We sell toys to children from six years up, and our retail customers ask for a remote-controlled robot bee that blows mist.
We mould, paint, print and assemble under one roof; around us are stampers, die casters, turners, extruders, heading and spring shops, rubber and film converters, sheet-metal shops and board assemblers.

1. Volume: 100,000 sets a year, each a bee and its remote.
2. Driving: forward, back and turning on the spot, at 0.25 m/s or more, on hard indoor floors with joints up to 1 mm high. The six legs must move as if it walked.
3. Mist: visible mist from the mouth, from at least 8 ml of plain water, filled with the pipette that we pack (3 mm tip). Overfilling must not wet the electrics.
4. Show: eyes and tail light up, and it plays tunes.
5. Remote: eight commands, working over 3 m from in front and from behind. It must need no radio approval in any country.
6. Power: 3.6 V from AA Ni-Cd cells (14.5 x 50.5 mm, 1.2 V, 0.7 Ah), which go into the charger that we pack; no charging in the toy. 0.5 h of play at an average of 3 W. The remote takes ordinary AA cells.
7. Size with the wings swept back: 280 mm long, 320 mm wide and 100 mm high at most. Remote: 140 x 75 x 35 mm at most.
8. Mass: 400 g at most for the bee with its cells, without the remote.
9. Handling: a child may hold any leg while it drives. Rigid parts that stick out take a 5 N push from any side. The wings can be posed by hand and stay there.
10. Safety: EN 71-1 and EN 62115. Cells are reached only with a tool, and door screws stay with their doors.
11. Repair: the body opens with a screwdriver.

The designer's answer:

Positions are in mm: y runs from the thorax toward the tail, x sideways from the middle, z up from the floor.

**1. What the brief loads**
- The bee weighs 4 N. With a rolling resistance of 5%, each 28 mm wheel needs 4 x 0.05 x 14 / 2 = 1.4 mN·m.
- A child holds a leg while the drive runs on.
- 5 N at a toe, 122 mm from its hip, is a moment of 610 N·mm.

**2. It rolls, and the legs only row**
Real walking loses. With toes at the width limit, 140 mm from the hip, and 6 degrees of swing each way, two tripods push 59 mm a turn. 0.25 m/s then needs 4.2 turns a second, and every foot must also lift. Two wheels under the abdomen and a free roller under the head, 102 mm ahead, carry the bee instead. The ankles are 2.8 mm above the floor.

**3. Two motors, because it must turn on the spot**
One motor with a reversing caster turns one way only. Each wheel gets a 130 motor. At 9,200 rpm and 48:1 the wheel makes 192 rpm, or 0.28 m/s.
- Two equal stages would need a 55-tooth axle gear on an 8-tooth pinion. At module 0.5 it is 27.5 mm across the pitch circle, so its teeth would reach the floor beside a 28 mm wheel. Three stages (8:32, 10:40, 10:30) keep the axle gear at 15 mm.
- Rated: 0.7 mN·m x 48 x 0.73 = 25 mN·m at the wheel. Stalled: about 80 mN·m.
- Stall puts 80 / 7.5 = 10.7 N on an axle tooth. Over a 3.5 mm face that is about 20 MPa, under a third of acetal's yield of about 65.
- The gearbox is nylon, so acetal journals run in it without bearings. Compound gears turn on 2 mm steel pins.

**4. Six legs from the left axle**
A third motor would add 0.3 A to about 1.0 A and cut play to 32 minutes. Driving each side's legs from its own wheel would lose the step whenever the bee turns. So one eccentric on the left axle moves a lower bar, and a rocker moves an upper bar the other way. Each bar works one tripod. A throw of 1.2 mm on an 11.3 mm arm gives 6 degrees. The price is that the legs rest whenever the left wheel rests.

**5. A leg that is held**
Each drive pin stands on a spring finger of its bar (1.35 N/mm). With a front leg on its far stop the finger bends 3.0 mm: 3.0 x 1.35 = 4.05 N, and 4.05 x 21.1 / 2.29 = 37 MPa at the root. The left axle feels 4.1 x 1.2 = 4.9 mN·m more, well under 25. At 8 degrees a chassis pad meets the boss under the hip. From 5 N at the toe it gets 610 / 13.5 = 45 N or more, which is to be tested.

**6. Mist without a wet floor**
A pump and jet throw drops that wet the floor. A 16 mm piezo mesh disc makes mist on about 1 W. A sprung wick feeds it from a tank in the head, close behind the mouth.
- The tank holds 20.4 x 24.7 x 23.5 mm = 11.8 ml, less wick, pipe and ribs: about 10 ml, of which 9 lie below the air hole.
- It is filled through a 5 mm hole in the chin, with the bee on its back. Air enters by a standpipe with a 0.6 mm hole; water that gets past leaves under the chin.

**7. Cells and currents**
Three cells give 3.6 V. They lie across the abdomen behind the axle, because the tail is too narrow for the end of a lengthwise bay. A 3 A switch cuts the supply, a 2 A resettable fuse protects it, and each motor has a 0.5 A fuse that its 1.15 A stall trips. A 5 V step-up keeps the controller and receivers running when the motors pull the cells down.

**8. Infrared, seen from both ends**
Radio needs approvals. Infrared needs sight, so one receiver looks forward above the mouth and one looks up from the top of the tail.

**9. Armour that closes from below**
One chassis carries the drive, the legs, the tank and the cells. Head, thorax cover and abdomen shell drop over it, and eight screws from below hold them. Gold pieces are separate, so each is painted before it is glued, clamped or screwed on.

**10. Wings, antennae and stinger**
- Wings are cut from 0.4 mm PET. Moulded from the post, the plastic would have to flow 149 / 0.4 = 370 times the wall. An O-ring, squeezed from 1.2 to 0.95 mm, is to hold their pose.
- An antenna takes 5 N x 38 mm on its 4.4 mm peg: about 25 MPa at the root, above the peg's split, where ABS yields at about 40. The split leaves two 1.4 mm halves, whose stress isn't worked out yet; if it is too high, the split must start lower.
- The stinger's neck is trapped between the shell and the tail plate.

**Making, at 100,000 a year**
- Shells, legs, doors, trims and tank: injection-moulded ABS, mostly with 1.5 mm walls, drafted, with openings formed by the core or by slides.
- Lenses: moulded polycarbonate. Gearbox halves and side frames: PA6. Gears, wheels, eccentric, bars, rocker and roller: acetal. Tyres: TPE.
- Gasket, plug and keypad: pressed silicone.
- Axles: headed C10C steel, 2.5 x 31.6 mm, knurled at both ends.
- Cell contacts: stamped 0.3 mm steel, nickel-plated. Springs: coiled wire.
- Wings: die-cut, then curved hot. Boards: FR4, from a board assembler.
- Bought: motors, cells, mist disc, wick, speaker, switch, lamps, receivers, pins, O-rings, plugs, inserts, 34 tapping screws and two captive door screws.

**Wiring**
Speaker, mist and head leads run through the thorax above the deck, clear of the leg bars. No wire enters a leg or a wing. Each receiver has its own plug, and the rear lead has a 100 mm loop, so the abdomen shell can be lifted before it is unplugged.

**Assembly**
1. Build each gearbox half open: axle, motor, eccentric on the left, side frame, wheel. Add pins and gears and screw the halves together.
2. Fit insert, contacts, switch, roller and jaw to the chassis.
3. Lay in the lower bar, legs, rocker and upper bar. Lower the drive, so that the eccentric enters its yoke.
4. Screw down the drive and set the thorax frame over the legs.
5. Fit speaker, tank, filler plug, main board and tail lamps; connect the leads.
6. Glue trims, lenses and receivers to their shells, trap the stinger, and screw the wings to the thorax cover. Plug in the receivers, close the shells and drive the eight screws.
7. Snap in the antennae; fit cells and door. Assemble the remote.

**Check against the brief**
1. Volume: every made piece comes from a volume process; the cavities and cycle times for 600,000 legs a year and the rest are still to be planned.
2. Speed: met by calculation, 0.28 m/s forward and, through each motor's bridge, back, to be timed. Turning on the spot: met by calculation; the roller then skids sideways, which takes 1.3 N x 0.3 x 102 / 72 x 14 = 8 of the 25 mN·m with a third of the weight on it. Floor joints: met when crossed squarely, with 1.5 mm left under the ankles after 1.3 mm of hip play. Crossed aslant, one raised wheel lowers the far front ankle by about 1.6 mm, so it may brush the floor; the play in its hip lets it lift. Should it catch on the joint in trials, the ankles must sit higher. Walking look: met while the left wheel turns.
3. Water: met, about 9 ml below the air hole. Pipette: met, 5 mm hole. Mist: to be tested. Overfilling: not met yet. With the bee on its back, spilt water can pass the 0.2 mm gaps round the filler neck and the standpipe, or the roller's opening, and reach lamps and leads. Both gaps need seals and the opening a raised rim, then a test. The tank has no level sensor.
4. Lamps: met, a board behind each eye and tail lens. Tunes: the speaker is there, the controller's program isn't yet.
5. Eight keys and no radio: met. 3 m range: to be tested, above all from behind, since the rear receiver faces up.
6. 3.6 V, outside charging and AA cells in the remote: met. 0.5 h: met by calculation, 2.52 Wh / 3 W = 50 min. The 3 W average is to be tested: driving with mist takes about 3.7 W, and with everything at its rating (1.7 A) the cells last 25 min. The EU bans Ni-Cd cells in toys, so sets for it need other cells and another charger, which the buyer has yet to choose.
7. Size: met, 250 x 285 x 86 mm; remote 126 x 65 x 31 mm.
8. Mass: estimated at 375 g, to be weighed.
9. Held leg: met by calculation for a single bend, 37 MPa in the spring finger against a yield of about 65. It bends 3.2 times a second, so fatigue must be worked out before release, and the finger made slimmer if it falls short. 5 N push: to be tested, above all on the antennae's split pegs. Wing friction: to be tested.
10. Tool-only doors with captive screws: met. The standards' other tests: to be tested.
11. Repair: met, eight screws; glued lenses and trims stay on their shells.

design.py (build123d, millimetres) builds the pieces and their assembly, and ends with product, the parts list, where each made piece names the folder of its shop programs. Its other words: bodies: what moves as one, the first standing still; joins: how the copies of a body hold; joints: a tree, each at 0 in the pose drawn; stops: copies that meet at the end of a range; loops: pins that close a linkage; couples: gears, screws, belts and cables; rolls: how it runs on the floor; cables: drawn only; order: each copy with the way it comes from, and how far; show: about six seconds of the product at work; along: threaded on before the wire is fixed; beside: lies by the product; bends: pressed aside as the other moves; yearly: how many are made in a year; spec: the ratings, loads, sizes and flows of such a product; drives: what moves each axis. Part 1 of 3:

FILE: design.py
"""Remote-controlled spray bee with its infrared remote. The head points to -y, the bee's left is +x."""

from functools import cache
from math import acos, atan2, copysign, cos, degrees, hypot, pi, radians, sin, tan

from build123d import *


# Mouldings
WALL, RIB = 1.5, 1.2
DRAFT, RIB_DRAFT, SHUT_OFF = 1.0, 0.6, 3.0
GROOVE_W, GROOVE_D, RELIEF = 0.8, 0.35, 0.5
GLUE_GAP = 0.05
BELLY, SEAM = 11.0, 16.0
FLOOR = BELLY + WALL
SIDES = (1, -1)

# Tapping screws, their bosses and the hollow towers that meet them
SCREW_D, SCREW_LONG, SCREW_SHORT = 2.3, 8.0, 6.0
PILOT, CLEAR, HEAD_ROOM = 1.8, 2.5, 4.9
BOSS_D, TOWER_D, TOWER_CUP = 4.8, 7.4, 1.0
PEG_D, PEG_HOLE = 2.0, 2.1

# Abdomen rows: y, half width at the seam, shoulder (x, z), notch (x, z), ridge (x, z), crown z
ABDOMEN = [
    (30.6, 23.5, (22, 50), (20, 53), (17.5, 55.5), 56.5),
    (42, 36.5, (34, 54), (27, 59), (22.5, 67), 69),
    (55, 41, (38.5, 56.5), (30.5, 62.5), (26, 72), 75),
    (67, 43, (41, 58), (32, 64.5), (27, 75), 78),
    (79, 43.5, (41.5, 57.5), (32, 64), (27, 75.5), 78.5),
    (91, 42, (39.5, 54), (31.5, 59.5), (26.5, 72), 75.5),
    (101, 39.5, (37.5, 50), (30.5, 55.5), (26, 67.5), 71.5),
    (112, 36.5, (35, 45.5), (29, 50.5), (24.5, 61.5), 66),
    (122, 33, (32, 41), (27, 46.5), (22.5, 54.5), 59.5),
    (133, 28, (27, 36), (24, 41.5), (20.5, 46.5), 50.5),
    (136.5, 18.5, (17.8, 36), (16, 41), (14, 45.5), 47.8),
    (138.5, 7, (6.5, 36), (6, 41), (5.5, 45.5), 46),
]
FRONT_LEAN, TAIL_LEAN = 0.7, 2.0
BAND_JOINTS = (55, 79, 91, 101.5)
TAIL_JOINTS = [[(12.5, 102), (13, 111), (9, 120.5), (22.5, 133.5)], [(4, 110), (13, 111), (40, 112)], [(13, 111), (23.5, 121), (36, 122)], [(23.5, 121), (22.5, 133.5)], [(9, 120.5), (0, 120.5)]]
BACK_RING_Y, RING_D, RING_W = 91, 9.6, 0.9
TAIL_EYE_Y, TAIL_EYE_Z, TAIL_EYE_WELL = 112.5, 61.3, 8.4
FRONT_PANEL = [(10.5, 30), (6, 37.6), (-6, 37.6), (-10.5, 30)]
TAIL_KEEL = [(125.5, 3, 57.2), (137, 6.3, 49)]  # y, half width, top
ABDOMEN_TOWERS = [(27, 43.5, 42), (34.3, 94.5, 40)]  # x, y, top
LENS_FRONT, LENS_REAR, LENS_TOP, LENS_FLUTES = 102, 130.5, 34.3, (112, 122)
LENS_LAP, LAP_T, LENS_PLAY = 2.0, 1.5, 0.15

# Crest with its ring band
RING_BAND = [(21.5, 42.6), (24.5, 54.5), (-24.5, 54.5), (-21.5, 42.6)]
CREST_BASE = [(18.5, 52.5, 73), (15.5, 83, 74)]  # front and rear corner
CREST_TOP = [(10, 58, 82.3), (8.6, 72, 83.3)]
CREST_RINGS, CREST_RING_Y, TRIM = (-14.5, 0, 14.5), 48, 1.2
CREST_PEGS = (62, 68)

# Stinger: y from the tail wall, radius
STING_Y, STING_Z = 138.4, 27.7
STINGER = [(0.3, 7.8), (3.5, 7.8), (9, 5.6), (13.5, 8.5), (27, 3.2)]
STING_TIP, STING_NECK, STING_FLAT, STING_FLANGE = 29.3, 4.5, 3.6, 6.0

# Thorax rows: y, half width, shoulder (x, z), crown z
DECK, THORAX_SEAM = 32.0, 50.0
THORAX = [(-22.2, 18.5, (15.5, 52.5), 53.5), (-18.5, 18.5, (15.5, 52.5), 53.5), (-11, 26.5, (19, 55.5), 57.5), (3, 27, (19.5, 57.5), 59.5),
          (17, 26.5, (19.5, 56.5), 58.5), (28.5, 20, (17, 53), 54), (30.7, 20, (17, 53), 54)]
THORAX_PANEL = [(7, -17.5), (7.5, -6), (9.5, -2), (9.5, 17), (8.5, 28)]
VENTS, VENT_SIZE = (1.6, 8.1), (12, 4.2)
THORAX_COLLAR = [(19, -22.3), (16, -21.5), (9, -20.5)]
THORAX_BADGE = [(0, 19), (4.5, 26), (-4.5, 26)]
THORAX_TOWERS = (-15.5, 25)
HOOK_X, HOOK_Y, HOOK_TOP, HOOK_PLAY = ((17.7, 22), (19.2, 23.2)), ((-27.2, -21), (31, 35.2)), 43.0, 0.3  # front and rear
SPEAKER_Y, SPEAKER_D, SPEAKER_H = 5.7, 27.0, 5.2

# Head rows: z, half width, front y, rear y
JAW_TOP = 15.0
HEAD = [(JAW_TOP, 33.4, -72.3, -18.8), (21, 33.1, -72, -19.1), (27, 32.6, -71.5, -19.4), (32.5, 31.9, -70.9, -19.7), (38, 30.8, -69.8, -20), (43, 29.3, -68, -20.3),
        (48, 27.2, -65.2, -20.7), (52, 24.9, -61.8, -21.4), (55.5, 21.8, -57.8, -22.6), (58.3, 17.8, -53.5, -25.2), (60.3, 13, -48.8, -28.6), (61.4, 8, -44, -32.3)]
HEAD_FULLNESS = (2.6, 3.6)  # front, rear
HEAD_TOWER = (19.8, -49, 37)
SHIELD = [(0, 38.5), (10.2, 41.5), (8.5, 34), (4, 25.8), (0, 25.8)]  # x, z
CHEEK_PATCH = [(15.3, 48.8), (19, 40.5), (25, 44.5), (22.6, 51), (17.8, 53)]
FACE_JOINTS = [[(9, 15), (11.5, 32), (13, 44), (12.5, 53)], [(19.5, 15), (19.5, 29.5)]]
CHEEK_RIDGE = [(19, 30.2), (26.3, 31.8), (26.3, 33.6), (19, 31.4)]
MOUTH_Z, MOUTH_D, NOSE_Z, DOME_D, NOSE_RING_D = 19.0, 12.0, 29.3, 4.6, 6.0
EYE = [(-35.5, 57.5), (-49, 54), (-57, 37.5), (-43, 25), (-23.5, 35), (-24, 49.5)]  # y, z
EYE_FOOT, EYE_LEAN = (34.3, 25), 0.37  # x and z of its lowest corner; inward run for each mm of height
EYE_CENTRE, EYE_TIP, EYE_TIP_SCALE, CELL_STEP = (-38.5, 43), (37.5, -36.5, 44.5), 0.58, 4.6
CROWN = [(10.5, -22.5), (10.5, -56), (6.2, -64.5)]
CROWN_W, CROWN_BADGE = 2.6, [(0, -60.5), (3.2, -56), (-3.2, -56)]
BROW = [(-22.5, 19.5, 61.5, 57.8), (-25.5, 21, 64.5, 60), (-36, 21.6, 67.5, 64.5), (-48.5, 20.5, 61, 58)]  # y, outer x, inner and outer top
BROW_IN = 9.8
MANDIBLE = [(15, -67), (14.8, -76), (10, -79.3), (11.2, -82), (20.3, -76.5), (23, -63)]
MANDIBLE_SHELF = [(11.5, -69), (11.8, -77), (16, -77), (16, -67.5)]
CHEEK_GUARD = [(24, -57), (28.5, -60.5), (40, -48.5), (39, -34), (33.5, -24.8), (27, -27)]
MANDIBLE_TOP, GUARD_STEP, GUARD_SIDE, GUARD_TOP = 17.3, 14.3, 19.8, 23.8
JAW_PEG, HEAD_GATE = (30.8, -45), (31.8, -38)

# Antennae
ANTENNA_AT, ANTENNA_YAW = (15.2, -41.5, 64.5), 14
ELBOW, CLUB, ELBOW_D, CLUB_D, ANTENNA_W = (7.5, 16.5), (33, 14.3), 10.4, 10.0, 6.4
ANTENNA_PEG_D, ANTENNA_PEG_L, ANTENNA_FLAT, ANTENNA_PLAY = 4.4, 11.0, 1.3, 0.2
BARB, BARB_L, BARB_W, SPLIT_W, SPLIT_FROM = 0.5, 2.4, 1.5, 1.6, 2.8

# Wings: the flat sheet runs along x from the post, y is outward
WING_AT, WING_SWEEP, WING_RISE, WING_DROOP = (22.3, -6.5, 61.6), 30, 11.5, 9
WING_T, WING_FLAT, WING_BEND_R, WING_BEND = 0.4, 26.0, 150.0, 18.0
WING_LEADING = [(1, 9), (22, 17), (50, 23), (80, 25), (113, 21), (138, 15), (149, 10.5)]
WING_TRAILING = [(149, 8), (137, 1), (112, -7), (82, -12)]
WING_LOBE = [(77, -22), (57, -23.5), (38, -20), (21, -11)]
WING_HEEL = [(5, -2), (5, 3.5), (1, 5.5)]
WING_ROOT = [(-6, -2.5), (21, -12.5), (23.5, -1), (12, 9.5), (-3, 8.5), (-6, 4.5)]
WING_PINS, WING_HOLE, ROOT_T = [(10, 3), (17.5, -4)], 3.0, 2.2
SOCKET_TOP, STEM_D, WING_PEG_D, WING_COLLAR = 54.5, 6.0, 4.4, (7.8, 2.6)
WING_RING, WING_RING_GAP = (4.5, 1.2), 0.95  # the O-ring that brakes a wing's post: bore and cord, and its squeezed height
WING_RANGE = (-115, 5.8)  # by hand, until the film meets the brow or the abdomen; forced further, it bends and nothing breaks

# Legs: r from the hip, top, underside, half width, height of the widest line, edge chamfer
HIP_X = 20.0
HIPS = {"front": (-11.5, -17), "middle": (4.5, -2), "rear": (20.5, 13)}  # y, degrees back
LEG = [(2, 30, 14.4, 3.2, 20, 0.8), (7, 30.4, 14, 5, 20, 0.8), (13, 33, 14.6, 5, 23, 0.8), (15.5, 34.2, 19.5, 5, 25.5, 0.8), (37.5, 43.6, 29.5, 5, 38.5, 0.8),
       (40, 43.6, 28.2, 5, 38.5, 0.8), (47, 44, 28.2, 5, 38.5, 1.2), (52, 43.2, 28, 4.9, 38.5, 1.8), (55, 42.6, 23.2, 4.9, 38.5, 2.2), (56.5, 41.9, 22.7, 4.3, 37.5, 2.2),
       (59, 40.1, 21.6, 4.3, 35.5, 2.2), (62, 37.9, 18.8, 4.2, 33.3, 2.2), (66, 35, 16, 4.1, 30.4, 2.1), (72, 30.7, 13.7, 4, 26, 2), (79, 26.4, 12.4, 3.9, 19.3, 1.9),
       (85, 22.8, 10.4, 3.8, 13.5, 1.8), (89.3, 20.2, 7.5, 3.9, 8, 1.8), (98, 13.9, 3.8, 4.2, 8, 1.8), (99.5, 13.4, 3.8, 5.1, 8, 0.7), (119.5, 9.5, 5.8, 4.3, 8, 0.6)]
KNEE, KNEE_R, KNEE_W = (46.5, 38.5), 8.3, 12.0
ANKLE, ANKLE_R, ANKLE_W = (94.8, 8), 5.2, 11.0  # 2.8 above the floor, of which the hip's play takes 1.3
TOE = [(106, 11.9, 7), (109, 12.5, 6.5), (122.5, 10.3, 6.4)]  # r, top, underside
TOE_W, SHIN_PANEL, SHIN_PANEL_W = 4.6, (56.5, 98), 2.4
HIP_BOSS, HIP_BOSS_R, HIP_BOSS_W = (11.7, 14.1), 4.5, 9.6
HUB_D, HUB_Z, HIP_POST, HIP_BORE = 8.2, (13.7, 31.7), 5.0, 5.2
ARM_SPAN, ARM_W, ARM_H, ARM_SLOT = (6.4, 13), 7.8, 5.6, 3.75  # the slotted arm inside the hip

# Hip stops: pads of the floor that meet a leg's round boss 2 degrees past its stroke, before it can reach its neighbour
STOP_ANGLE, STOP_SPAN, STOP_TOP = 8, (2, 13.5), 14.0
FRONT_STOP, REAR_STOP = [(27.5, -27), (18, -22)], [(28.5, 38.3), (20.2, 31)]

# Leg drive: one eccentric works the lower bar, and a rocker moves the upper one the other way
BAR_Z, BAR_T, BAR_LIFT, BAR_HALF, BAR_Y = 20.0, 2.6, 3.2, 15.4, (-24, 40.5)
BAR_WINDOW, BAR_PIN_X, BAR_PIN_D, BAR_SLOT, RAIL_X = (12.4, (-13.4, 23.2)), 8.7, 3.5, 8.1, 13.2
FINGER_T = (2.3, 1.4)  # at the root and at the pin: 1.35 N/mm, and 37 MPa with the leg held on its far stop
ROCKER_Y, ROCKER_POST, ROCKER_SPAN = 37.0, 5.0, (6.4, 9.3)
THROW, CAM_D, CAM_X, SPIGOT_X, SPIGOT_FLATS = 1.2, 7.6, (13.5, 19.3), (11.2, 13.2), 4.2
YOKE_X, YOKE_SLOT, YOKE_WALL, YOKE_Z = (14.2, 18.6), 7.85, 2.0, (12.6, 17.8)
PIN_D, PIN_BORE = 2.0, 2.15

# Wheel drive: two 130 motors, 48:1
AXLE_Y, WHEEL_D = 71.5, 28.0
AXLE_Z = WHEEL_D / 2
MODULE, SHIFT, MESH_PLAY, FACE, AXLE_FACE = 0.5, 0.3, 0.1, 3.0, (4.3, 7.8)
STAGES = ((10, 30), (10, 40), (8, 32))  # pinion and wheel, from the axle back to the motor
STAGE_ANGLES = (110, 90, 70)
RATIO = 48
HUB_X, INNER_X, OUTER_X, CASE_X, MOTOR_X = 0.1, 0.6, 4.1, 8.3, 9.8
JOURNAL_D, WHEEL_HUB_D, AXLE_D, END_FLOAT = 5.6, 6.4, 2.5, 0.6
AXLE_X = (5.5, 37.1)  # the floors of the gear's and the wheel's bores, on which the axle stops
FRAME_X, WHEEL_HUB_X, RIM_X, RIM_D = 29.5, 25.5, (32.3, 38.3), 24.0
MOTOR_W, MOTOR_H, MOTOR_L, MOTOR_BOSS_D, MOTOR_LUG = 20.1, 15.1, 25.0, 6.15, (4, 9.5, 23.2)  # FA-130 motor; its lugs stand on a flat of the end cap
MOTOR_PLAY, MOTOR_END_PLAY = 0.2, 0.3  # takes cans up to 20.4 x 15.4
CASE_EARS, GEAR_PIN_L = [(53, 30), (85.8, 31.8)], 22.0
FRAME_POST, POST_MEET = (7, 33), 20.0
SHELF, SHELF_T = (22.5, 18.5, 35), 2.0  # x, y from the axle, z
BASIN, BASIN_Z = (40.3, 16), 5.0

# Cell bays for AA cells (IEC R6, 14.5 x 50.5) in the bee
CELL_PITCH, CELL_L, CELL_Z = 14.5, 50.3, 9.0
BAY_HALF, BAY_H, BAY_Y = 27.05, 16.5, 104.4
PLATE_T, PLATE_Z, PLATE_EDGE, PLATE_R, EYELET_Z, EYELET_D = 0.3, (3.2, 16.4), 0.75, 0.4, 19.8, 1.5
PIP_D, PIP_H = 2.4, 0.6  # the slots' lips stand 0.7 at most before a pip: a cap of 1.0 reaches it, a reversed cell doesn't
DOOR_LUG_X, DOOR_LUG_D, DOOR_LUG_H, DOOR_TAB_W, DOOR_NECK_W = 31.7, 6.6, 3.5, 11.0, 6.0
DOOR_SCREW_D, DOOR_SCREW_L, DOOR_SCREW_NECK, DOOR_HOLE = 2.5, 10.0, 1.8, 2.1  # a necked M2.5 screw is turned through the door's narrow hole once, and then stays in it
INSERT_D, INSERT_L, INSERT_BOSS_D = 3.5, 4.0, 7.0

# Switch and boards
SWITCH_Y, SWITCH_Z, SWITCH_EARS, SWITCH_TRAVEL, TERMINAL_PITCH, TERMINAL_TOP = 49.7, 18.1, 9.5, 3.0, 4.0, 8.5
BOARD_T, BOARD_Y, BOARD_Z, BOARD_HALF, BOARD_SPAN, BOARD_HOLES = 1.2, 103.0, 40.0, 25.0, (-17, 21), 21.5
LAMP_SIZE, LAMP_T, LAMP_PADS, BOARD_HOLE_D = (10, 11), 1.0, (3, 3.5), 2.7
TAIL_LAMP, EYE_LAMP = (28.4, 114.5, 17.5), (14, -40, 39.5)  # back face x, y, lower edge

# Mist unit and roller
CHIN_Y, CHIN_R, CHIN_Z = -45.0, 25.5, 3.8
ROLLER_Y, ROLLER_D, ROLLER_W, ROLLER_PIN_L = -30.5, 12.0, 8.4, 16.0
SADDLE_X, SADDLE_W, SADDLE_TOP, SADDLE_NECK = (5, 9.5), 4.8, 8.6, 1.7
TANK_HALF, TANK_Y, TANK_Z, TANK_EAR = 11.8, (-56, -28), (13, 38), (15.5, -31.5)
POD_D, POD_Y, GASKET_D, GASKET_T, DISC_D = 23.0, -60.5, 20.0, 3.4, 16.0
NOZZLE_EARS, NOZZLE_T, MOUTH_LAMP_X, MOUTH_LAMP_Y, LAMP_SEAT_D = 14.2, 2.8, 8.8, -67.2, 3.15
WICK_D, WICK_END = 7.0, -38.0
GASKET_BORE, BEAD_W, BEAD_H = 14.0, 1.4, 0.35
FILLER, FILLER_D, PLUG_D, PLUG_TURN = (5.5, -48.5), 5.0, 9.6, -50
TETHER_L, TETHER_W, ANCHOR_D, PULL_TAB = 12.0, 3.0, 2.6, 8.5
STANDPIPE, STANDPIPE_BORE, STANDPIPE_TOP, AIR_HOLE_D = (-8.4, -47.5), 2.8, 35.7, 0.6

# Remote: x runs toward the emitter from the centre button
REMOTE_AT, REMOTE_YAW = (-68.7, -153), 134
REMOTE = [(32, 0), (28.5, 15), (17, 28), (0, 32.5), (-15, 28), (-30, 22.3), (-45, 23), (-62, 26.5), (-76.5, 24), (-85.3, 13.5), (-87.7, 0)]
REMOTE_SEAM, REMOTE_TOP = 13.0, 27.0
REMOTE_UPPER = [(REMOTE_SEAM, 0), (17.5, 0.4), (22, 1.8), (25.3, 4.2), (REMOTE_TOP, 7.5)]  # z, inset
REMOTE_LOWER = [(REMOTE_SEAM, 0), (8.5, 0.3), (4.5, 1.3), (1.6, 3.2), (0, 5.8)]
GRIP_PLATE = [(-21, 10.5), (-31, 13.5), (-46, 14), (-62, 18), (-74, 16), (-78.5, 9)]
KEY_RING, KEY_D, CENTRE_KEY_D, KEY_TOP, KEY_TRAVEL, DIAL_R = 13.5, 8.0, 12.5, 31.0, 0.8, 24.0
GRIP_SWEEPS = [[(-24.5, 5), (-33, 5.8), (-42, 8), (-52, 12.5)], [(-57.5, 9), (-63, 10.3), (-68, 9), (-72, 6.5)]]
DIAMONDS, EMBLEM_X = [(-31.5, 3.2), (-40.5, 2.8), (-48.5, 2.4)], -61.5
GRIP_LINES, STRAP_W = [(-17, 23), (-9, 26.5), (-1, 28.5)], 25.0
NUB, NUB_D, EMITTER_X = (30, 37), (11, 8.5), 29.0
REMOTE_SCREWS = [(8, 23), (-67, 14.5)]
REMOTE_BAY_X = -11.0
KEY_BOARD_X, KEY_BOARD_HALF, KEY_BOARD_Z, KEY_BOARD_HOLE = (-35.5, 19.5), 19.5, 19.8, (-31, 12.4)
KEY_BOARD = [(KEY_BOARD_X[1], KEY_BOARD_HALF), (-14, KEY_BOARD_HALF), (-24, 17.5), (KEY_BOARD_X[0], 17.5)]
KEYPAD_T, KEY_FLANGE_Z, CELL_PAD, EMITTER_PAD = 0.8, 24.5, (-33.3, 8), (17, 16.5)
KEY_TAB_W, KEY_TAB_L, KEYPAD_TAB_W, KEYPAD_SQUEEZE = 1.6, 1.2, 4.0, 0.1

# Places that follow from the sizes
SHAFTS = [(AXLE_Y, AXLE_Z)]  # axle, second gear, first gear, motor
for stage, lie in zip(STAGES, STAGE_ANGLES):
    apart = MODULE * sum(stage) / 2 + MESH_PLAY
    SHAFTS.append((SHAFTS[-1][0] + apart * cos(radians(lie)), SHAFTS[-1][1] + apart * sin(radians(lie))))
MOTOR_Z = SHAFTS[3][1]
KEY_ANGLES = [360 * k / 7 for k in range(7)]
KEYS = [(KEY_RING * cos(radians(a)), KEY_RING * sin(radians(a))) for a in KEY_ANGLES]
INSERT_TOP = DOOR_LUG_H - WALL + DOOR_SCREW_L
PLUG_SEAT = Pos(*FILLER, CHIN_Z + RIB) * Rot(0, 0, PLUG_TURN)
BAY = Pos(0, BAY_Y, BELLY)
REMOTE_BAY = Pos(REMOTE_BAY_X, 0, 0) * Rot(0, 0, 180)
FRONT = Plane.XZ  # x, z; its normal points forward
SIDE = Plane.YZ  # y, z; its normal points to the bee's left


# ---------------------------------------------------------------- features that the pieces share

def both_sides(half):
    """A full outline from its +x half."""
    return half + [(-x, y) for x, y in reversed(half) if x]


def grown(points, by):
    """A polygon moved outward by that much."""
    ring = list(zip(points[-1:] + points[:-1], points, points[1:] + points[:1]))
    turn = copysign(1, sum(p[0] * q[1] - p[1] * q[0] for _, p, q in ring))
    out = []
    for a, p, b in ring:
        m, n = (Vector(v[1] - u[1], u[0] - v[0]).normalized() * turn for u, v in ((a, p), (p, b)))
        step = (m + n) * (by / (1 + m.dot(n)))
        out.append((p[0] + step.X, p[1] + step.Y))
    return out


def ring_of(points, level=0.0, plane=Plane.XY, radius=0.0):
    wire = Wire.make_polygon([(x, y, level) for x, y in points])
    return plane * (wire.fillet_2d(radius, wire.vertices()) if radius else wire)


def prism(points, base, tip, draft=0.0, plane=Plane.XY, radius=0.0):
    """An outline extruded from one level to another; with draft it narrows toward the tip."""
    lean = abs(tip - base) * tan(radians(draft))
    if not draft:
        return Solid.extrude(Face(ring_of(points, base, plane, radius)), plane.z_dir * (tip - base))
    return Solid.make_loft([ring_of(points, base, plane, radius), ring_of(grown(points, -lean), tip, plane, radius and radius - lean)], ruled=True)


def block(xs, ys, zs, draft=0.0, plane=Plane.XY, radius=0.0):
    return prism([(xs[0], ys[0]), (xs[1], ys[0]), (xs[1], ys[1]), (xs[0], ys[1])], *zs, draft, plane, radius)


def post(x, y, base, tip, d, draft=0.0, plane=Plane.XY):
    """A round post or hole of diameter d at its tip, which widens toward its base by the draft."""
    height = abs(tip - base)
    foot = Plane(plane.from_local_coords((x, y, base)), z_dir=plane.z_dir * copysign(1, tip - base))
    return Solid.make_cone(d / 2 + height * tan(radians(draft)), d / 2, height, foot) if draft else Solid.make_cylinder(d / 2, height, foot)


def pilot(x, y, mouth, bottom, plane=Plane.XY):
    """The tapered hole in which a screw cuts its thread; it has its size 3 mm in."""
    d = PILOT - 2 * (abs(bottom - mouth) - 3) * tan(radians(RIB_DRAFT))
    return post(x, y, mouth + copysign(0.3, mouth - bottom), bottom, d, RIB_DRAFT, plane)


def turned(profile, plane=Plane.XY):
    """A profile of (radius, height) revolved about the plane's normal."""
    return plane * Solid.revolve(Face(Wire.make_polygon([(r, 0, z) for r, z in profile])), 360, Axis.Z)


def strip(line, width, base, tip, plane=Plane.XY):
    """Thin walls along a line of points: the cutters of a panel joint."""
    out = []
    for a, b in zip(line, line[1:]):
        along = (Vector(b) - Vector(a)).normalized() * (width / 2)
        across = Vector(-along.Y, along.X)
        corners = [Vector(a) - along * 0.5 - across, Vector(b) + along * 0.5 - across, Vector(b) + along * 0.5 + across, Vector(a) - along * 0.5 + across]
        out.append(prism([(c.X, c.Y) for c in corners], base, tip, 0, plane))
    return out


def flipped(points, side):
    return [(side * x, y) for x, y in points]


def united(solids):
    return solids[0].fuse(*solids[1:]) if len(solids) > 1 else solids[0]


def common(a, b):
    return Compound((a & b).solids())


def less(a, *others):
    return Compound(a.cut(*others).solids())


def mitre(before, here, after):
    """How a corner of a profile (along, size) moves for each mm that the surface grows."""
    m, n = (Vector(u[1] - v[1], v[0] - u[0]).normalized() for u, v in ((before, here), (here, after)))
    return (m + n) / (1 + m.dot(n))


def arch(half, crown, y, lean=0.0):
    """A section across y: straight facets up each side, and an arc over the crown."""
    at = lambda x, z: Vector(x, y - (z - half[0][1]) * tan(radians(lean)), z)
    line = [at(-x, z) for x, z in reversed(half)] + [at(x, z) for x, z in half]
    return Wire([*(Edge.make_line(a, b) for a, b in zip(line, line[1:])), Edge.make_three_point_arc(line[-1], at(0, crown), line[0])])


def grown_arch(half, crown, by, foot):
    """The facets and crown of a section, moved outward, and carried down to the foot."""
    points = grown(both_sides(half + [(0, crown)]), by)[:len(half)]
    (x0, z0), (x1, z1) = points[:2]
    return [(x0 + (x1 - x0) * (foot - z0) / (z1 - z0), foot)] + points[1:], crown + by


def tower(x, y, foot, top):
    """A hollow screw tower with a cup for the boss that it meets: the solid and its holes."""
    holes = [post(x, y, foot - 8, top - WALL, HEAD_ROOM, RIB_DRAFT), post(x, y, top - 2, top + 0.5, CLEAR), post(x, y, top, top + 2, BOSS_D + 0.25)]
    return post(x, y, foot, top + TOWER_CUP, TOWER_D, RIB_DRAFT), holes


def gear_outline(teeth):
    """Involute teeth, 20 degrees; pinions are shifted out and wheels in. One tooth points along x."""
    shift, addendum = (SHIFT, 0.9) if teeth < 17 else (-SHIFT, 1.2)
    pitch, angle = MODULE * teeth / 2, radians(20)
    base, root, tip = pitch * cos(angle), pitch + MODULE * (shift - 1.25), pitch + MODULE * (shift + addendum)
    involute = lambda a: tan(a) - a
    half = lambda r: (pi / 2 + 2 * shift * tan(angle)) / teeth + involute(angle) - involute(acos(min(base / r, 1)))
    start = max(base, root) if base > root + 0.1 else root
    edges = []
    for k in range(teeth):
        at = lambda r, side, n=k: Vector(r * cos(2 * pi * n / teeth + side * half(r)), r * sin(2 * pi * n / teeth + side * half(r)))
        for side in SIDES:
            edges.append(Edge.make_three_point_arc(at(start, side), at((start + tip) / 2, side), at(tip, side)))
            if start > root:
                edges.append(Edge.make_line(at(root, side), at(start, side)))
        edges += [Edge.make_line(at(tip, -1), at(tip, 1)), Edge.make_line(at(root, 1), at(root, -1, k + 1))]
    return Face(Wire(edges))


# ---------------------------------------------------------------- the outer bodies

@cache
def abdomen_body(grow=0.0):
    profile = [(r[0], r[5]) for r in ABDOMEN]
    profile = [(2 * profile[0][0] - profile[1][0], 2 * profile[0][1] - profile[1][1])] + profile + [(profile[-1][0], 0)]
    sections = []
    for k, (y, width, *corners, crown) in enumerate(ABDOMEN):
        move = mitre(*profile[k:k + 3]) * grow
        half, crown = grown_arch([(width, SEAM), *corners], crown, move.Y, SEAM - 1 - abs(grow) if grow else SEAM)
        sections.append(arch(half, crown, y + move.X, TAIL_LEAN * max(k + 3 - len(ABDOMEN), 0) / 2 if k else -FRONT_LEAN))
    return united([Solid.make_loft(sections[:2], ruled=True), Solid.make_loft(sections[1:-2]), Solid.make_loft(sections[-3:], ruled=True)])


def seam_outline(z, inset):
    """The abdomen's plan at the seam."""
    points = [Vector(x, y, z) for x, y in grown(both_sides([(r[1], r[0]) for r in ABDOMEN]), -inset)]
    n = len(ABDOMEN)
    straight = [(0, 1), *((k, k + 1) for k in range(n - 3, n + 2)), (-2, -1), (-1, 0)]
    return Wire([*(Edge.make_line(points[a], points[b]) for a, b in straight), Edge.make_spline(points[1:n - 2]), Edge.make_spline(points[n + 2:-1])])


@cache
def thorax_body(grow=0.0):
    sections = []
    for k, (y, width, shoulder, crown) in enumerate(THORAX):
        half, crown = grown_arch([(width, THORAX_SEAM), (width - 0.1, THORAX_SEAM + 1.2), shoulder], crown, grow, THORAX_SEAM - 1 - abs(grow) if grow else THORAX_SEAM)
        sections.append(arch(half, crown, y + abs(grow) * ((k == len(THORAX) - 1) - (k == 0))))
    return united([Solid.make_loft(sections[:3], ruled=True), Solid.make_loft(sections[2:5]), Solid.make_loft(sections[4:], ruled=True)])


def neck_arch(row, inner, outer):
    """The opening in the head or the abdomen that straddles an end of the thorax."""
    _, width, (x, z), crown = row
    half = [(width + 0.25 + (THORAX_SEAM - BELLY) * tan(radians(SHUT_OFF)), BELLY), (width + 0.25, THORAX_SEAM + 0.3), (x - 0.5, z - 1)]
    way = copysign(3, outer - inner)
    return Solid.make_loft([arch(half, crown - 1, inner, -way), arch(half, crown - 1, outer, way)], ruled=True)


def oval(z, half, front, rear):
    """A level section of the head."""
    points = []
    for k in range(28):
        a = 2 * pi * k / 28
        n = HEAD_FULLNESS[sin(a) > 0]
        r = (abs(cos(a)) ** n + abs(sin(a)) ** n) ** (-1 / n)
        points.append(Vector(half * r * cos(a), (front + rear) / 2 + (rear - front) / 2 * r * sin(a), z))
    return Wire([Edge.make_spline(points, periodic=True, parameters=list(range(29)))])


def head_plan(grow, base, tip, draft=0.0):
    _, half, front, rear = HEAD[0]
    steps = ((base, grow), (tip, grow - abs(tip - base) * tan(radians(draft))))
    return Solid.make_loft([oval(z, half + g, front - g, rear + g) for z, g in steps], ruled=True)


@cache
def head_body(grow=0.0):
    profile = [(0, HEAD[0][1])] + [r[:2] for r in HEAD] + [(HEAD[-1][0], 0)]
    sections = []
    for k, (z, half, front, rear) in enumerate(HEAD):
        move = mitre(*profile[k:k + 3]) * grow
        sections.append(oval(z + (move.X if k else -0.5 * bool(grow)), half + move.Y, front - move.Y, rear + move.Y))
    return Solid.make_loft(sections)


def eye_ring(grow, out, outline=EYE):
    """The six-sided eye outline on its leaning seat, moved out along x."""
    return Wire.make_polygon([(EYE_FOOT[0] - EYE_LEAN * (z - EYE_FOOT[1]) + out, y, z) for y, z in grown(outline, grow)])


def eye_prism(grows, outs, side=1, outline=EYE):
    solid = Solid.make_loft([eye_ring(g, o, outline) for g, o in zip(grows, outs)], ruled=True)
    return solid if side > 0 else solid.mirror(SIDE)


def remote_ring(z, inset, tuck):
    """A level section of the remote; underneath, its tail tucks in further."""
    points = [(x + tuck * max(-55 - x, 0) / 30, y) for x, y in grown(REMOTE + [(x, -y) for x, y in reversed(REMOTE[1:-1])], -inset)]
    return Wire([Edge.make_spline([Vector(x, y, z) for x, y in points], periodic=True, parameters=list(range(len(points) + 1)))])


@cache
def remote_body(way, grow=0.0):
    """The upper (1) or lower (-1) half of the remote."""
    rows = [(abs(z - REMOTE_SEAM), -inset) for z, inset in (REMOTE_UPPER if way > 0 else REMOTE_LOWER)]
    profile = [(-5, 0)] + rows + [(rows[-1][0], -30)]
    sections = []
    for k, (height, size) in enumerate(rows):
        move = mitre(*profile[k:k + 3]) * grow
        sections.append(remote_ring(REMOTE_SEAM + way * (height + (move.X if k else -0.5 * bool(grow))), -size - move.Y, -size * (way < 0)))
    return Solid.make_loft(sections)


# ---------------------------------------------------------------- abdomen

def lens_window(side, grow=0.0):
    """The opening for a tail lens; it widens toward the seam."""
    lean = (LENS_TOP - SEAM + 4) * tan(radians(SHUT_OFF))
    points = [(LENS_FRONT - lean, SEAM - 4), (LENS_REAR - 0.6 + lean, SEAM - 4), (LENS_REAR - 0.6, LENS_TOP), (LENS_FRONT, LENS_TOP)]
    return prism(grown(points, grow), side * 22, side * 48, 0, SIDE)


def tail_window(grow=0.0):
    """The opening under the stinger, between the lenses."""
    return block((-34, 34), (LENS_REAR - 1 - grow, 146), (SEAM - 4, STING_Z + grow))


def sting_hole():
    """Round with two flats, which key the stinger's neck."""
    return common(post(0, STING_Z, -130, -146, 2 * STING_NECK + 0.3, 0, FRONT), block((-STING_FLAT - 0.05, STING_FLAT + 0.05), (128, 148), (20, 36)))


def make_abdomen_shell():
    with BuildPart() as shell:
        add(abdomen_body())
        # Sunk panel on the front slope, keel over the tail and down to the stinger, ring on the back
        add(less(prism(FRONT_PANEL, 68, 55, DRAFT), abdomen_body(-GROOVE_D)), mode=Mode.SUBTRACT)
        loft([Face(arch([(half + 1.2, top - 5), (half, top - 0.2)], top, y, lean)) for (y, half, top), lean in zip(TAIL_KEEL, (-5, 5))], ruled=True)
        y, half, top = TAIL_KEEL[-1]
        add(common(block((-half - 0.6, half + 0.6), (y - 1, y + 5), (STING_Z - 1, top), DRAFT), abdomen_body(GROOVE_D)))
        add(common(less(post(0, BACK_RING_Y, 70, 82, RING_D), post(0, BACK_RING_Y, 69, 83, RING_D - 2 * RING_W)), abdomen_body(RELIEF)))
        # Joints between the plates
        bands = [block((-50, 50), (y - GROOVE_W / 2, y + GROOVE_W / 2), (LENS_TOP + 1 if y > 100 else SEAM - 0.5, 85)) for y in BAND_JOINTS]
        joints = united(bands + [s for side in SIDES for line in TAIL_JOINTS for s in strip(flipped(line, side), GROOVE_W, LENS_TOP - 0.5, 80)])
        add(less(joints, abdomen_body(-GROOVE_D), post(0, BACK_RING_Y, 69, 90, RING_D + 0.6)), mode=Mode.SUBTRACT)
        # U-shaped well round the tail receiver
        well = united([post(0, TAIL_EYE_Y, 58, 72, TAIL_EYE_WELL), block((-TAIL_EYE_WELL / 2, TAIL_EYE_WELL / 2), (TAIL_EYE_Y - TAIL_EYE_WELL / 2 - 0.3, TAIL_EYE_Y), (58, 72))])
        add(less(well, abdomen_body(-RELIEF)), mode=Mode.SUBTRACT)
        # Hollow, with a boss over each tower and a seat for the tail receiver
        bosses = [post(side * x, y, 70, top, BOSS_D, RIB_DRAFT) for x, y, top in ABDOMEN_TOWERS for side in SIDES]
        seat = post(0, TAIL_EYE_Y, 70, TAIL_EYE_Z, DOME_D + 2.2, DRAFT)
        add(less(abdomen_body(-WALL), *bosses, seat), mode=Mode.SUBTRACT)
        add([pilot(side * x, y, top, top + 13) for x, y, top in ABDOMEN_TOWERS for side in SIDES], mode=Mode.SUBTRACT)
        add([post(0, TAIL_EYE_Y, 58, 67.5, DOME_D + 0.05, RIB_DRAFT), *(post(0, y, 72, 82, PEG_HOLE) for y in CREST_PEGS)], mode=Mode.SUBTRACT)
        # Openings for the thorax, the lenses and the stinger
        for opening in (neck_arch(THORAX[-1], 37, 25), lens_window(1), lens_window(-1), tail_window(), sting_hole()):
            add(opening, mode=Mode.SUBTRACT)
    return shell.part


def crest_body(inset=0.0):
    rings = []
    for (xf, yf, zf), (xr, yr, zr) in (CREST_BASE, CREST_TOP):
        side, drop = (1.35 * inset, 0) if not rings else (0.45 * inset, inset)
        rings.append(Wire.make_polygon([(xf - side, yf + side, zf - drop), (xr - side, yr - side, zr - drop), (side - xr, yr - side, zr - drop), (side - xf, yf + side, zf - drop)]))
    return Solid.make_loft(rings, ruled=True)


def make_crest():
    with BuildPart() as crest:
        add(common(prism(RING_BAND, 62, 82, DRAFT), abdomen_body(TRIM)))
        add(crest_body())
        rings = [less(post(x, CREST_RING_Y, 66, 80, RING_D), post(x, CREST_RING_Y, 65, 81, RING_D - 2 * RING_W)) for x in CREST_RINGS]
        add(common(Compound([r.solid() for r in rings]), abdomen_body(TRIM + RELIEF)))
        # Notch in the rear slope, with its small key
        add(block((-3.6, 3.6), (72.5, 86), (84, 81.2), 3), mode=Mode.SUBTRACT)
        add(block((-2, 2), (72, 75.5), (80.5, 82.2), 5))
        add(less(crest_body(WALL), block((-5, 5), (70.5, 86), (86, 79.8), 3), *(post(0, y, 86, 70, 3.2, DRAFT) for y in CREST_PEGS)), mode=Mode.SUBTRACT)
        add(abdomen_body(GLUE_GAP), mode=Mode.SUBTRACT)
        add([post(0, y, 80, 74.5, PEG_D) for y in CREST_PEGS])
    return crest.part


def make_tail_lens(side=1):
    with BuildPart() as lens:
        above = block((0, 50), (90, 140), (SEAM + GLUE_GAP, 50))
        add(common(common(lens_window(1, -LENS_PLAY), above), abdomen_body(-0.02)))
        # Flange that lies behind the shell
        add(common(block((22, 48), (LENS_FRONT + 1, LENS_REAR - 1.5), (LENS_TOP - 2, LENS_TOP + LENS_LAP)), abdomen_body(-WALL - GLUE_GAP)))
        step = block((15, 49), (90, 140), (LENS_TOP - 1.5, 50))
        add(less(abdomen_body(-WALL + 0.1), step), mode=Mode.SUBTRACT)
        add(abdomen_body(-WALL - LAP_T), mode=Mode.SUBTRACT)
        flutes = Compound([block((20, 50), (y - 0.6, y + 0.6), (SEAM - 0.5, LENS_TOP - 0.05)) for y in LENS_FLUTES])
        add(less(flutes, abdomen_body(-GROOVE_D)), mode=Mode.SUBTRACT)
        if side < 0:
            mirror(about=SIDE, mode=Mode.REPLACE)
    return lens.part


def make_left_tail_lens():
    return make_tail_lens(1)


def make_right_tail_lens():
    return make_tail_lens(-1)


def make_tail_plate():
    with BuildPart() as plate:
        add(common(block((-34, 34), (LENS_REAR + 0.5, 146), (SEAM + GLUE_GAP, STING_Z - LENS_PLAY)), abdomen_body(-0.02)))
        add(abdomen_body(-WALL + 0.1), mode=Mode.SUBTRACT)
        # Two laps that lie behind the shell
        for side in SIDES:
            add(less(common(block((side * 9, side * 19), (128, 146), (STING_Z - 2.5, STING_Z - LENS_PLAY)), abdomen_body(-0.7)), abdomen_body(-WALL - LAP_T)))
            add(less(common(block((side * 9, side * 19), (128, 146), (STING_Z - 1, STING_Z + LENS_LAP)), abdomen_body(-WALL - GLUE_GAP)), abdomen_body(-WALL - LAP_T)))
        add(sting_hole(), mode=Mode.SUBTRACT)
    return plate.part


def make_stinger_half():
    """Along y from the tail wall. Two of them, one turned over, make the stinger."""
    (y0, r0), *_, (y1, r1) = STINGER
    with BuildPart() as half:
        with BuildSketch():
            with BuildLine():
                Polyline((0, STING_TIP), (0, -3.9), (2, -3.9), (STING_FLANGE, -3.5), (STING_FLANGE, -2.3), (STING_NECK, -2.05), (STING_NECK, 0), *((r, y) for y, r in STINGER))
                ThreePointArc((r1, y1), (r1 * 0.6, STING_TIP - 0.6), (0, STING_TIP))
            make_face()
        revolve(axis=Axis.Y)
        # Ridge along the back
        loft([Face(Wire.make_polygon([(-w - 0.6, y, r - 1.4), (w + 0.6, y, r - 1.4), (w, y, r + 0.4), (-w, y, r + 0.4)])) for (y, r), w in zip([(y0 + 0.1, r0), *STINGER[1:-1], (y1 - 1.5, r1 + 0.6)], (2.4, 2.4, 2, 2.8, 1))], ruled=True)
        room = turned([(0, -2.3), (STING_FLAT - RIB, -2.3), (STING_FLAT - RIB, WALL), *((r - 1.7, max(y, WALL + 0.35)) for y, r in STINGER), (0, y1)], Plane(origin=(0, 0, 0), x_dir=(0, 0, -1), z_dir=(0, 1, 0)))
        add(less(room, *(post(side * 5.4, 13.5, 8, -1, 3.6, DRAFT) for side in SIDES)), mode=Mode.SUBTRACT)
        split(bisect_by=Plane.XY)
        add([block((side * STING_FLAT, side * 8), (-2.05, 0), (-1, 5)) for side in SIDES], mode=Mode.SUBTRACT)
        # A peg on one side and its socket on the other
        add(post(5.4, 13.5, 1, -2, 1.5))
        add(post(-5.4, 13.5, -1, 2.6, 1.6), mode=Mode.SUBTRACT)
    return half.part


# ---------------------------------------------------------------- thorax

def thorax_plan(grow, past=2.5):
    half = [(x, y) for x, y in grown(both_sides([(r[1], r[0]) for r in THORAX]), grow)[:len(THORAX)]]
    return both_sides([(half[0][0], THORAX[0][0] - past), *half[1:-1], (half[-1][0], THORAX[-1][0] + past)])

def make_thorax_frame():
    """The deck that keeps the legs and bars down, with the thorax's side walls."""
    top = DECK + WALL
    with BuildPart() as frame:
        add(prism(thorax_plan(0.2), DECK, THORAX_SEAM, RIB_DRAFT))
        add(prism(thorax_plan(-1.25, 4.5), THORAX_SEAM + 1, top, RIB_DRAFT), mode=Mode.SUBTRACT)
        add([post(side * WING_AT[0], WING_AT[1], THORAX_SEAM + 1, THORAX_SEAM - 3.4, 7.1, DRAFT) for side in SIDES], mode=Mode.SUBTRACT)  # room for the wings' screws
        # Hooks behind the walls of the head and the abdomen, which keep the necks from folding open
        for (inner, outer), ys, body in zip(HOOK_X, HOOK_Y, (head_body, abdomen_body)):
            add(common(Compound([block((side * inner, side * outer), ys, (DECK, HOOK_TOP), RIB_DRAFT) for side in SIDES]), body(-WALL - HOOK_PLAY)))
        # Hip pins, ribs over the upper bar, collars for towers and bosses, speaker seat
        add([post(side * HIP_X, y, DECK, DECK - 5, HIP_POST + 0.15, RIB_DRAFT) for y, _ in HIPS.values() for side in SIDES])
        add([post(side * HIP_X, y, top + 1, DECK - 3.6, 2.2, DRAFT) for y, _ in HIPS.values() for side in SIDES], mode=Mode.SUBTRACT)
        add([block((side * RAIL_X, side * (RAIL_X + RIB)), (-21, 32), (DECK, BAR_Z + BAR_LIFT + BAR_T + 0.2), RIB_DRAFT) for side in SIDES])
        for y in THORAX_TOWERS:
            add([post(0, y, DECK, DECK - WALL, TOWER_D + 2.6), post(0, y, top, top + WALL, BOSS_D + 2.6)])
            add([post(0, y, DECK - 2, DECK, TOWER_D + 0.25), post(0, y, top, top + 2, BOSS_D + 0.25), post(0, y, DECK - 1, top + 1, CLEAR)], mode=Mode.SUBTRACT)
        with BuildSketch(Plane.XY.offset(top)):
            with Locations((0, SPEAKER_Y)):
                Circle(SPEAKER_D / 2 + 0.15 + RIB)
                Circle(SPEAKER_D / 2 + 0.05, mode=Mode.SUBTRACT)
        extrude(amount=SPEAKER_H - 0.7, taper=DRAFT)
        with BuildSketch(Plane.XY.offset(DECK)):
            with Locations((0, SPEAKER_Y)):
                with GridLocations(0, 20, 1, 2):
                    SlotOverall(12, 2.5)
        extrude(amount=WALL, mode=Mode.SUBTRACT)
    return frame.part


def make_thorax_cover():
    x, y, _ = WING_AT
    with BuildPart() as cover:
        add(thorax_body())
        add(common(prism(both_sides(THORAX_PANEL), 52, 64, DRAFT), thorax_body(0.7)))
        add(common(prism(THORAX_BADGE, 54, 62), thorax_body(0.7 + RELIEF)))
        with BuildSketch(Plane.XY.offset(THORAX[3][3] - 0.4)):
            with Locations(*((0, v) for v in VENTS)):
                SlotOverall(*VENT_SIZE)
        extrude(amount=3, mode=Mode.SUBTRACT)
        with BuildSketch(Plane.XY.offset(THORAX[3][3])):
            with Locations(*((0, v) for v in VENTS)):
                SlotOverall(VENT_SIZE[0] - 1.6, VENT_SIZE[1] - 1.6)
        extrude(amount=-4, mode=Mode.SUBTRACT)
        pads = [block((side * (x - 4.8), side * (x + 1)), (y - 4.2, y + 4.6), (62, SOCKET_TOP - WALL), DRAFT) for side in SIDES]  # under the wings' seats
        add(less(thorax_body(-WALL), *pads, *(post(0, v, 64, 44, BOSS_D + 0.25, RIB_DRAFT) for v in THORAX_TOWERS)), mode=Mode.SUBTRACT)
        add(prism(both_sides([(19, -30), *THORAX_COLLAR]), 45, 60), mode=Mode.SUBTRACT)
        for v in THORAX_TOWERS:
            add(post(0, v, THORAX_SEAM + 2, DECK + WALL, BOSS_D, RIB_DRAFT))
            add(pilot(0, v, DECK + WALL, THORAX_SEAM + 2), mode=Mode.SUBTRACT)
        for side in SIDES:
            add(post(side * x, y, THORAX_SEAM, SOCKET_TOP, STEM_D + 1.4))
            add([post(side * x, y, 60, THORAX_SEAM - 0.05, WING_PEG_D + 0.1, DRAFT), post(side * x, y, 62, SOCKET_TOP, STEM_D + 0.6, DRAFT)], mode=Mode.SUBTRACT)
    return cover.part


def wing_plane():
    """Where the left wing's sheet lies at its root, about the top of the post. Its y points inward."""
    along = Vector(sin(radians(WING_SWEEP)), cos(radians(WING_SWEEP)), tan(radians(WING_RISE))).normalized()
    up = Vector(along.Y, -along.X, 0).cross(along).normalized()
    return Plane((0, 0, 0), along, up.rotate(Axis((0, 0, 0), along), WING_DROOP))


def wing_outline(side, curved=False):
    """The flat sheet, or its plan once it is curved; the left wing's outer edge is toward -y."""
    turn = lambda s: min(max(s - WING_FLAT, 0) / WING_BEND_R, radians(WING_BEND)) * curved
    plan = lambda s: min(s, WING_FLAT) + WING_BEND_R * sin(turn(s)) + (max(s - WING_FLAT, 0) - WING_BEND_R * turn(s)) * cos(turn(s))
    lead, trail, lobe, heel = ([Vector(plan(x), -side * y) for x, y in run] for run in (WING_LEADING, WING_TRAILING, WING_LOBE, WING_HEEL))
    corners = [lobe[-1], *heel, lead[0]]
    tip = Edge.make_three_point_arc(lead[-1], (lead[-1] + trail[0]) / 2 + Vector(1, 0), trail[0])
    edges = [Edge.make_spline(lead), tip, Edge.make_spline(trail), Edge.make_line(trail[-1], lobe[0]), Edge.make_spline(lobe)]
    return Wire(edges + [Edge.make_line(a, b) for a, b in zip(corners, corners[1:])])


def make_wing(side):
    """Flat at the root, then curved down over a large radius."""
    turn, outer = radians(WING_BEND), WING_BEND_R + WING_T
    on_bend = lambda r, a, run=0.0: (WING_FLAT + r * sin(a) + run * cos(a), r * cos(a) - WING_BEND_R - run * sin(a))
    with BuildPart() as wing:
        with BuildSketch(FRONT):
            with BuildLine():
                for r in (WING_BEND_R, outer):
                    Line((-2, r - WING_BEND_R), on_bend(r, 0))
                    ThreePointArc(on_bend(r, 0), on_bend(r, turn / 2), on_bend(r, turn))
                    Line(on_bend(r, turn), on_bend(r, turn, 90))
                Line((-2, 0), (-2, WING_T))
                Line(on_bend(WING_BEND_R, turn, 90), on_bend(outer, turn, 90))
            make_face()
        extrude(amount=30, both=True)
        extrude(Pos(0, 0, 5) * Face(wing_outline(side, True)), amount=45, dir=(0, 0, -1), mode=Mode.INTERSECT)
        with Locations(*((x, -side * y, WING_T) for x, y in WING_PINS)):
            Hole(WING_HOLE / 2)
    return wing.part


def make_left_wing():
    return make_wing(1)


def make_right_wing():
    return make_wing(-1)


def make_wing_root(side, staked=True):
    """About the post's axis, z = 0 at the sheet. Two pins pass through the sheet and are staked under it."""
    sheet, plan = wing_plane(), [(x, -y) for x, y in WING_ROOT]
    shoulder, foot = SOCKET_TOP - WING_AT[2], THORAX_SEAM - WING_RING_GAP - WING_AT[2]
    with BuildPart() as root:
        rim = ring_of(plan, WING_T, sheet)
        extrude(Face(rim), amount=ROOT_T - 0.6, dir=(0, 0, 1))
        loft([Face(Pos(0, 0, ROOT_T - 0.6 + lift) * ring_of(grown(plan, -inset), WING_T, sheet)) for inset, lift in ((1.4, 0), (2.2, 0.7))], ruled=True)
        add(common(post(0, 0, 3, -WING_COLLAR[1], WING_COLLAR[0], DRAFT), block((-9, 9), (-9, 9), (-9, 1), 0, sheet)))
        add([post(0, 0, 1.2, shoulder, STEM_D, DRAFT), post(0, 0, shoulder, foot, WING_PEG_D, DRAFT)])
        add(pilot(0, 0, foot, 0), mode=Mode.SUBTRACT)
        for x, y in WING_PINS:
            at = sheet.from_local_coords((x, -y, 0))
            add(post(at.X, at.Y, at.Z + 1.2, at.Z - (0.3 if staked else 2.9), 2.55, DRAFT))
            if staked:
                add(post(x, -y, 0, -0.9, 4.4, 0, sheet))
        if side < 0:
            mirror(about=SIDE, mode=Mode.REPLACE)
    return root.part


def make_left_wing_root():
    return make_wing_root(1)


def make_right_wing_root():
    return make_wing_root(-1)


# ---------------------------------------------------------------- head

def mouth_arch():
    r = MOUTH_D / 2 + 0.15
    return united([post(0, MOUTH_Z, 66, 76, 2 * r, 0, FRONT), block((-r, r), (JAW_TOP - 4, MOUTH_Z), (66, 76), 0, FRONT)])


def nose_hole():
    return post(0, NOSE_Z, 66, 76, DOME_D + 0.1, 0, FRONT)


def eye_window(side):
    """The opening in an eye's seat, which spares the bosses behind it."""
    x, y, _ = HEAD_TOWER
    return less(eye_prism((-1.7, -1.9), (1, -9.5), side), post(side * x, y, 62, 20, BOSS_D + 0.6, RIB_DRAFT), block((-x - 0.4, x + 0.4), (-60, -20), (20, 65)))


def make_head_shell():
    x, y, top = HEAD_TOWER
    with BuildPart() as head:
        add(head_body())
        # Shield, cheek patches and ridges, raised; a sunk ring round the receiver; joints between the face plates
        patches = [prism(p, 45, 80, 0, FRONT) for p in (both_sides(SHIELD), CHEEK_PATCH, flipped(CHEEK_PATCH, -1))]
        add(common(Compound(patches), head_body(0.9)))
        add(common(Compound([prism(CROWN_BADGE, 45, 62), *(prism(flipped(CHEEK_RIDGE, side), 50, 80, 0, FRONT) for side in SIDES)]), head_body(RELIEF)))
        add(less(post(0, NOSE_Z, 66, 76, NOSE_RING_D, 0, FRONT), head_body(0.15)), mode=Mode.SUBTRACT)
        joints = united([s for side in SIDES for line in FACE_JOINTS for s in strip(flipped(line, side), GROOVE_W, 50, 80, FRONT)])
        add(less(joints, head_body(-GROOVE_D)), mode=Mode.SUBTRACT)
        # Flat seats for the eyes
        for side in SIDES:
            add(eye_prism((-0.3, 0.05, 0.2), (0, -0.4, -9), side))
            add(eye_prism((0.3, 0.5), (0, 10), side), mode=Mode.SUBTRACT)
        # Hollow, with the bosses for the screws and the antennae, and the rims behind the eyes
        bosses = [post(side * x, y, 62, top, BOSS_D, RIB_DRAFT) for side in SIDES]
        bosses += [post(side * ANTENNA_AT[0], ANTENNA_AT[1], 64, ANTENNA_AT[2] - ANTENNA_PEG_L, ANTENNA_PEG_D + 2.4, DRAFT) for side in SIDES]
        rims = [eye_prism((0.1, -0.1), (1, -2.5), side, [(EYE[2][0] + 0.5, 66), *EYE[2:5], (EYE[4][0] - 0.5, 66)]) for side in SIDES]
        add(less(head_body(-WALL), *bosses, *rims), mode=Mode.SUBTRACT)
        for side in SIDES:
            add(eye_window(side), mode=Mode.SUBTRACT)
            add([pilot(side * x, y, top, top + 14), post(side * ANTENNA_AT[0], ANTENNA_AT[1], 50, 62, ANTENNA_PEG_D + ANTENNA_PLAY - 0.05, RIB_DRAFT)], mode=Mode.SUBTRACT)
        for opening in (neck_arch(THORAX[0], -27.5, -14), mouth_arch(), nose_hole()):
            add(opening, mode=Mode.SUBTRACT)
    return head.part


def make_eye_lens(side):
    """A six-sided dome on the leaning seat, with a lip that enters the window."""
    centre = Vector(EYE_FOOT[0] - EYE_LEAN * (EYE_CENTRE[1] - EYE_FOOT[1]), *EYE_CENTRE)
    normal = Vector(1, 0, EYE_LEAN).normalized()
    shrunk = lambda wire, f, to: Wire.make_polygon([to + (Vector(v) - centre) * f for v in (e @ 0 for e in wire.order_edges())])
    with BuildPart() as lens:
        rim, tip = eye_ring(0, GLUE_GAP), Vector(EYE_TIP)
        loft([Face(w) for w in (rim, eye_ring(-0.1, 1), shrunk(eye_ring(0, 0), EYE_TIP_SCALE, tip), shrunk(eye_ring(0, 0), 0.25, tip + normal * 1.5))], ruled=True)
        add(eye_prism((-1.85, -1.9), (0.5, -1.2)))
        room = (eye_ring(-2.9, -2), eye_ring(-3, 2), shrunk(eye_ring(0, 0), EYE_TIP_SCALE - 0.07, tip - normal * 1.3), shrunk(eye_ring(0, 0), 0.25, tip - normal * 0.2))
        loft([Face(w) for w in room], ruled=True, mode=Mode.SUBTRACT)
        # Honeycomb inside the tip, and on inside the six facets
        comb = [(CELL_STEP * i * cos(pi / 6), CELL_STEP * (j + i / 2)) for i in range(-3, 4) for j in range(-3, 4) if abs(i + j) < 4]
        with BuildSketch(Plane(tip - normal * 3, (0, 1, 0), normal)):
            with Locations(*(at for at in comb if hypot(*at) < 1.5 * CELL_STEP)):
                RegularPolygon(CELL_STEP / 2, 6)
        extrude(amount=2.9, taper=22, mode=Mode.SUBTRACT)
        with BuildSketch(SIDE.offset(15)) as outer:
            with Locations(*((tip.Y + u, tip.Z + v * normal.X) for u, v in comb if hypot(u, v) > 1.5 * CELL_STEP)):
                RegularPolygon(CELL_STEP / 2 - 0.4, 6)
        deeper = Solid.make_loft([eye_ring(-3.3, 1), eye_ring(-3.3, 2.9), *(Pos(RELIEF) * w for w in room[2:])], ruled=True)
        add(common(Compound([Solid.extrude(face, (30, 0, 0)) for face in outer.faces()]), deeper), mode=Mode.SUBTRACT)
        if side < 0:
            mirror(about=SIDE, mode=Mode.REPLACE)
    return lens.part


def make_left_eye_lens():
    return make_eye_lens(1)


def make_right_eye_lens():
    return make_eye_lens(-1)


def brow(side, inset=0.0):
    rings = []
    for k, (y, outer, high, low) in enumerate(BROW):
        end = (k == 0) - (k == len(BROW) - 1)
        corners = [(BROW_IN - 0.6 + inset, 50 - inset), (outer + 0.3 - inset, 50 - inset), (outer - inset, low - inset * 1.2), (BROW_IN + 0.4 + inset, high - inset * 1.2)]
        rings.append(Wire.make_polygon([(side * x, y - end * (inset + (z - 50) * 0.04), z) for x, z in corners]))
    return Solid.make_loft(rings, ruled=True)


def crown_lands():
    """Cuts that blunt the edges which would run out on the head."""
    return [block((-30, 30), (-30, -10), (40, 56.2)), *(block((side * 19, side * 30), (-52, -27), (40, 56.8)) for side in SIDES)]


def make_crown_trim():
    x, y, z = ANTENNA_AT
    plan = both_sides(CROWN)
    with BuildPart() as crown:
        add(common(prism(plan, 42, 68, RIB_DRAFT), head_body(TRIM)))
        inner = grown(plan, -CROWN_W)
        add(prism([(u, v if v < -30 else -15) for u, v in inner], 70, 40, RIB_DRAFT), mode=Mode.SUBTRACT)
        for side in SIDES:
            add(brow(side))
            # The antenna's socket has one flat, so that it goes in one way only, and keyways that let its barbs by
            socket = Pos(side * x, y) * Rot(0, 0, side * ANTENNA_YAW)
            flat, way, reach = ANTENNA_FLAT + ANTENNA_PLAY / 2, (BARB_W + 2 * ANTENNA_PLAY) / 2, (ANTENNA_PEG_D + ANTENNA_PLAY) / 2 + BARB
            add(less(brow(side, WALL), post(side * x, y, 70, 45, ANTENNA_PEG_D + 2.1, DRAFT), socket * block((-2.2, 2.2), (-4.1, 4.1), (70, 45), DRAFT)), mode=Mode.SUBTRACT)
            keyed = common(post(0, 0, 50, 70, ANTENNA_PEG_D + ANTENNA_PLAY), block((-flat, 4), (-4, 4), (49, 71)))
            add([post(side * x, y, 72, z, 6, DRAFT), socket * keyed, socket * block((-way, way), (-reach, reach), (50, 70))], mode=Mode.SUBTRACT)
            add(eye_prism((0.25, 0.45), (4, -9.2), side), mode=Mode.SUBTRACT)
        add(head_body(GLUE_GAP), mode=Mode.SUBTRACT)
        add(crown_lands(), mode=Mode.SUBTRACT)
    return crown.part
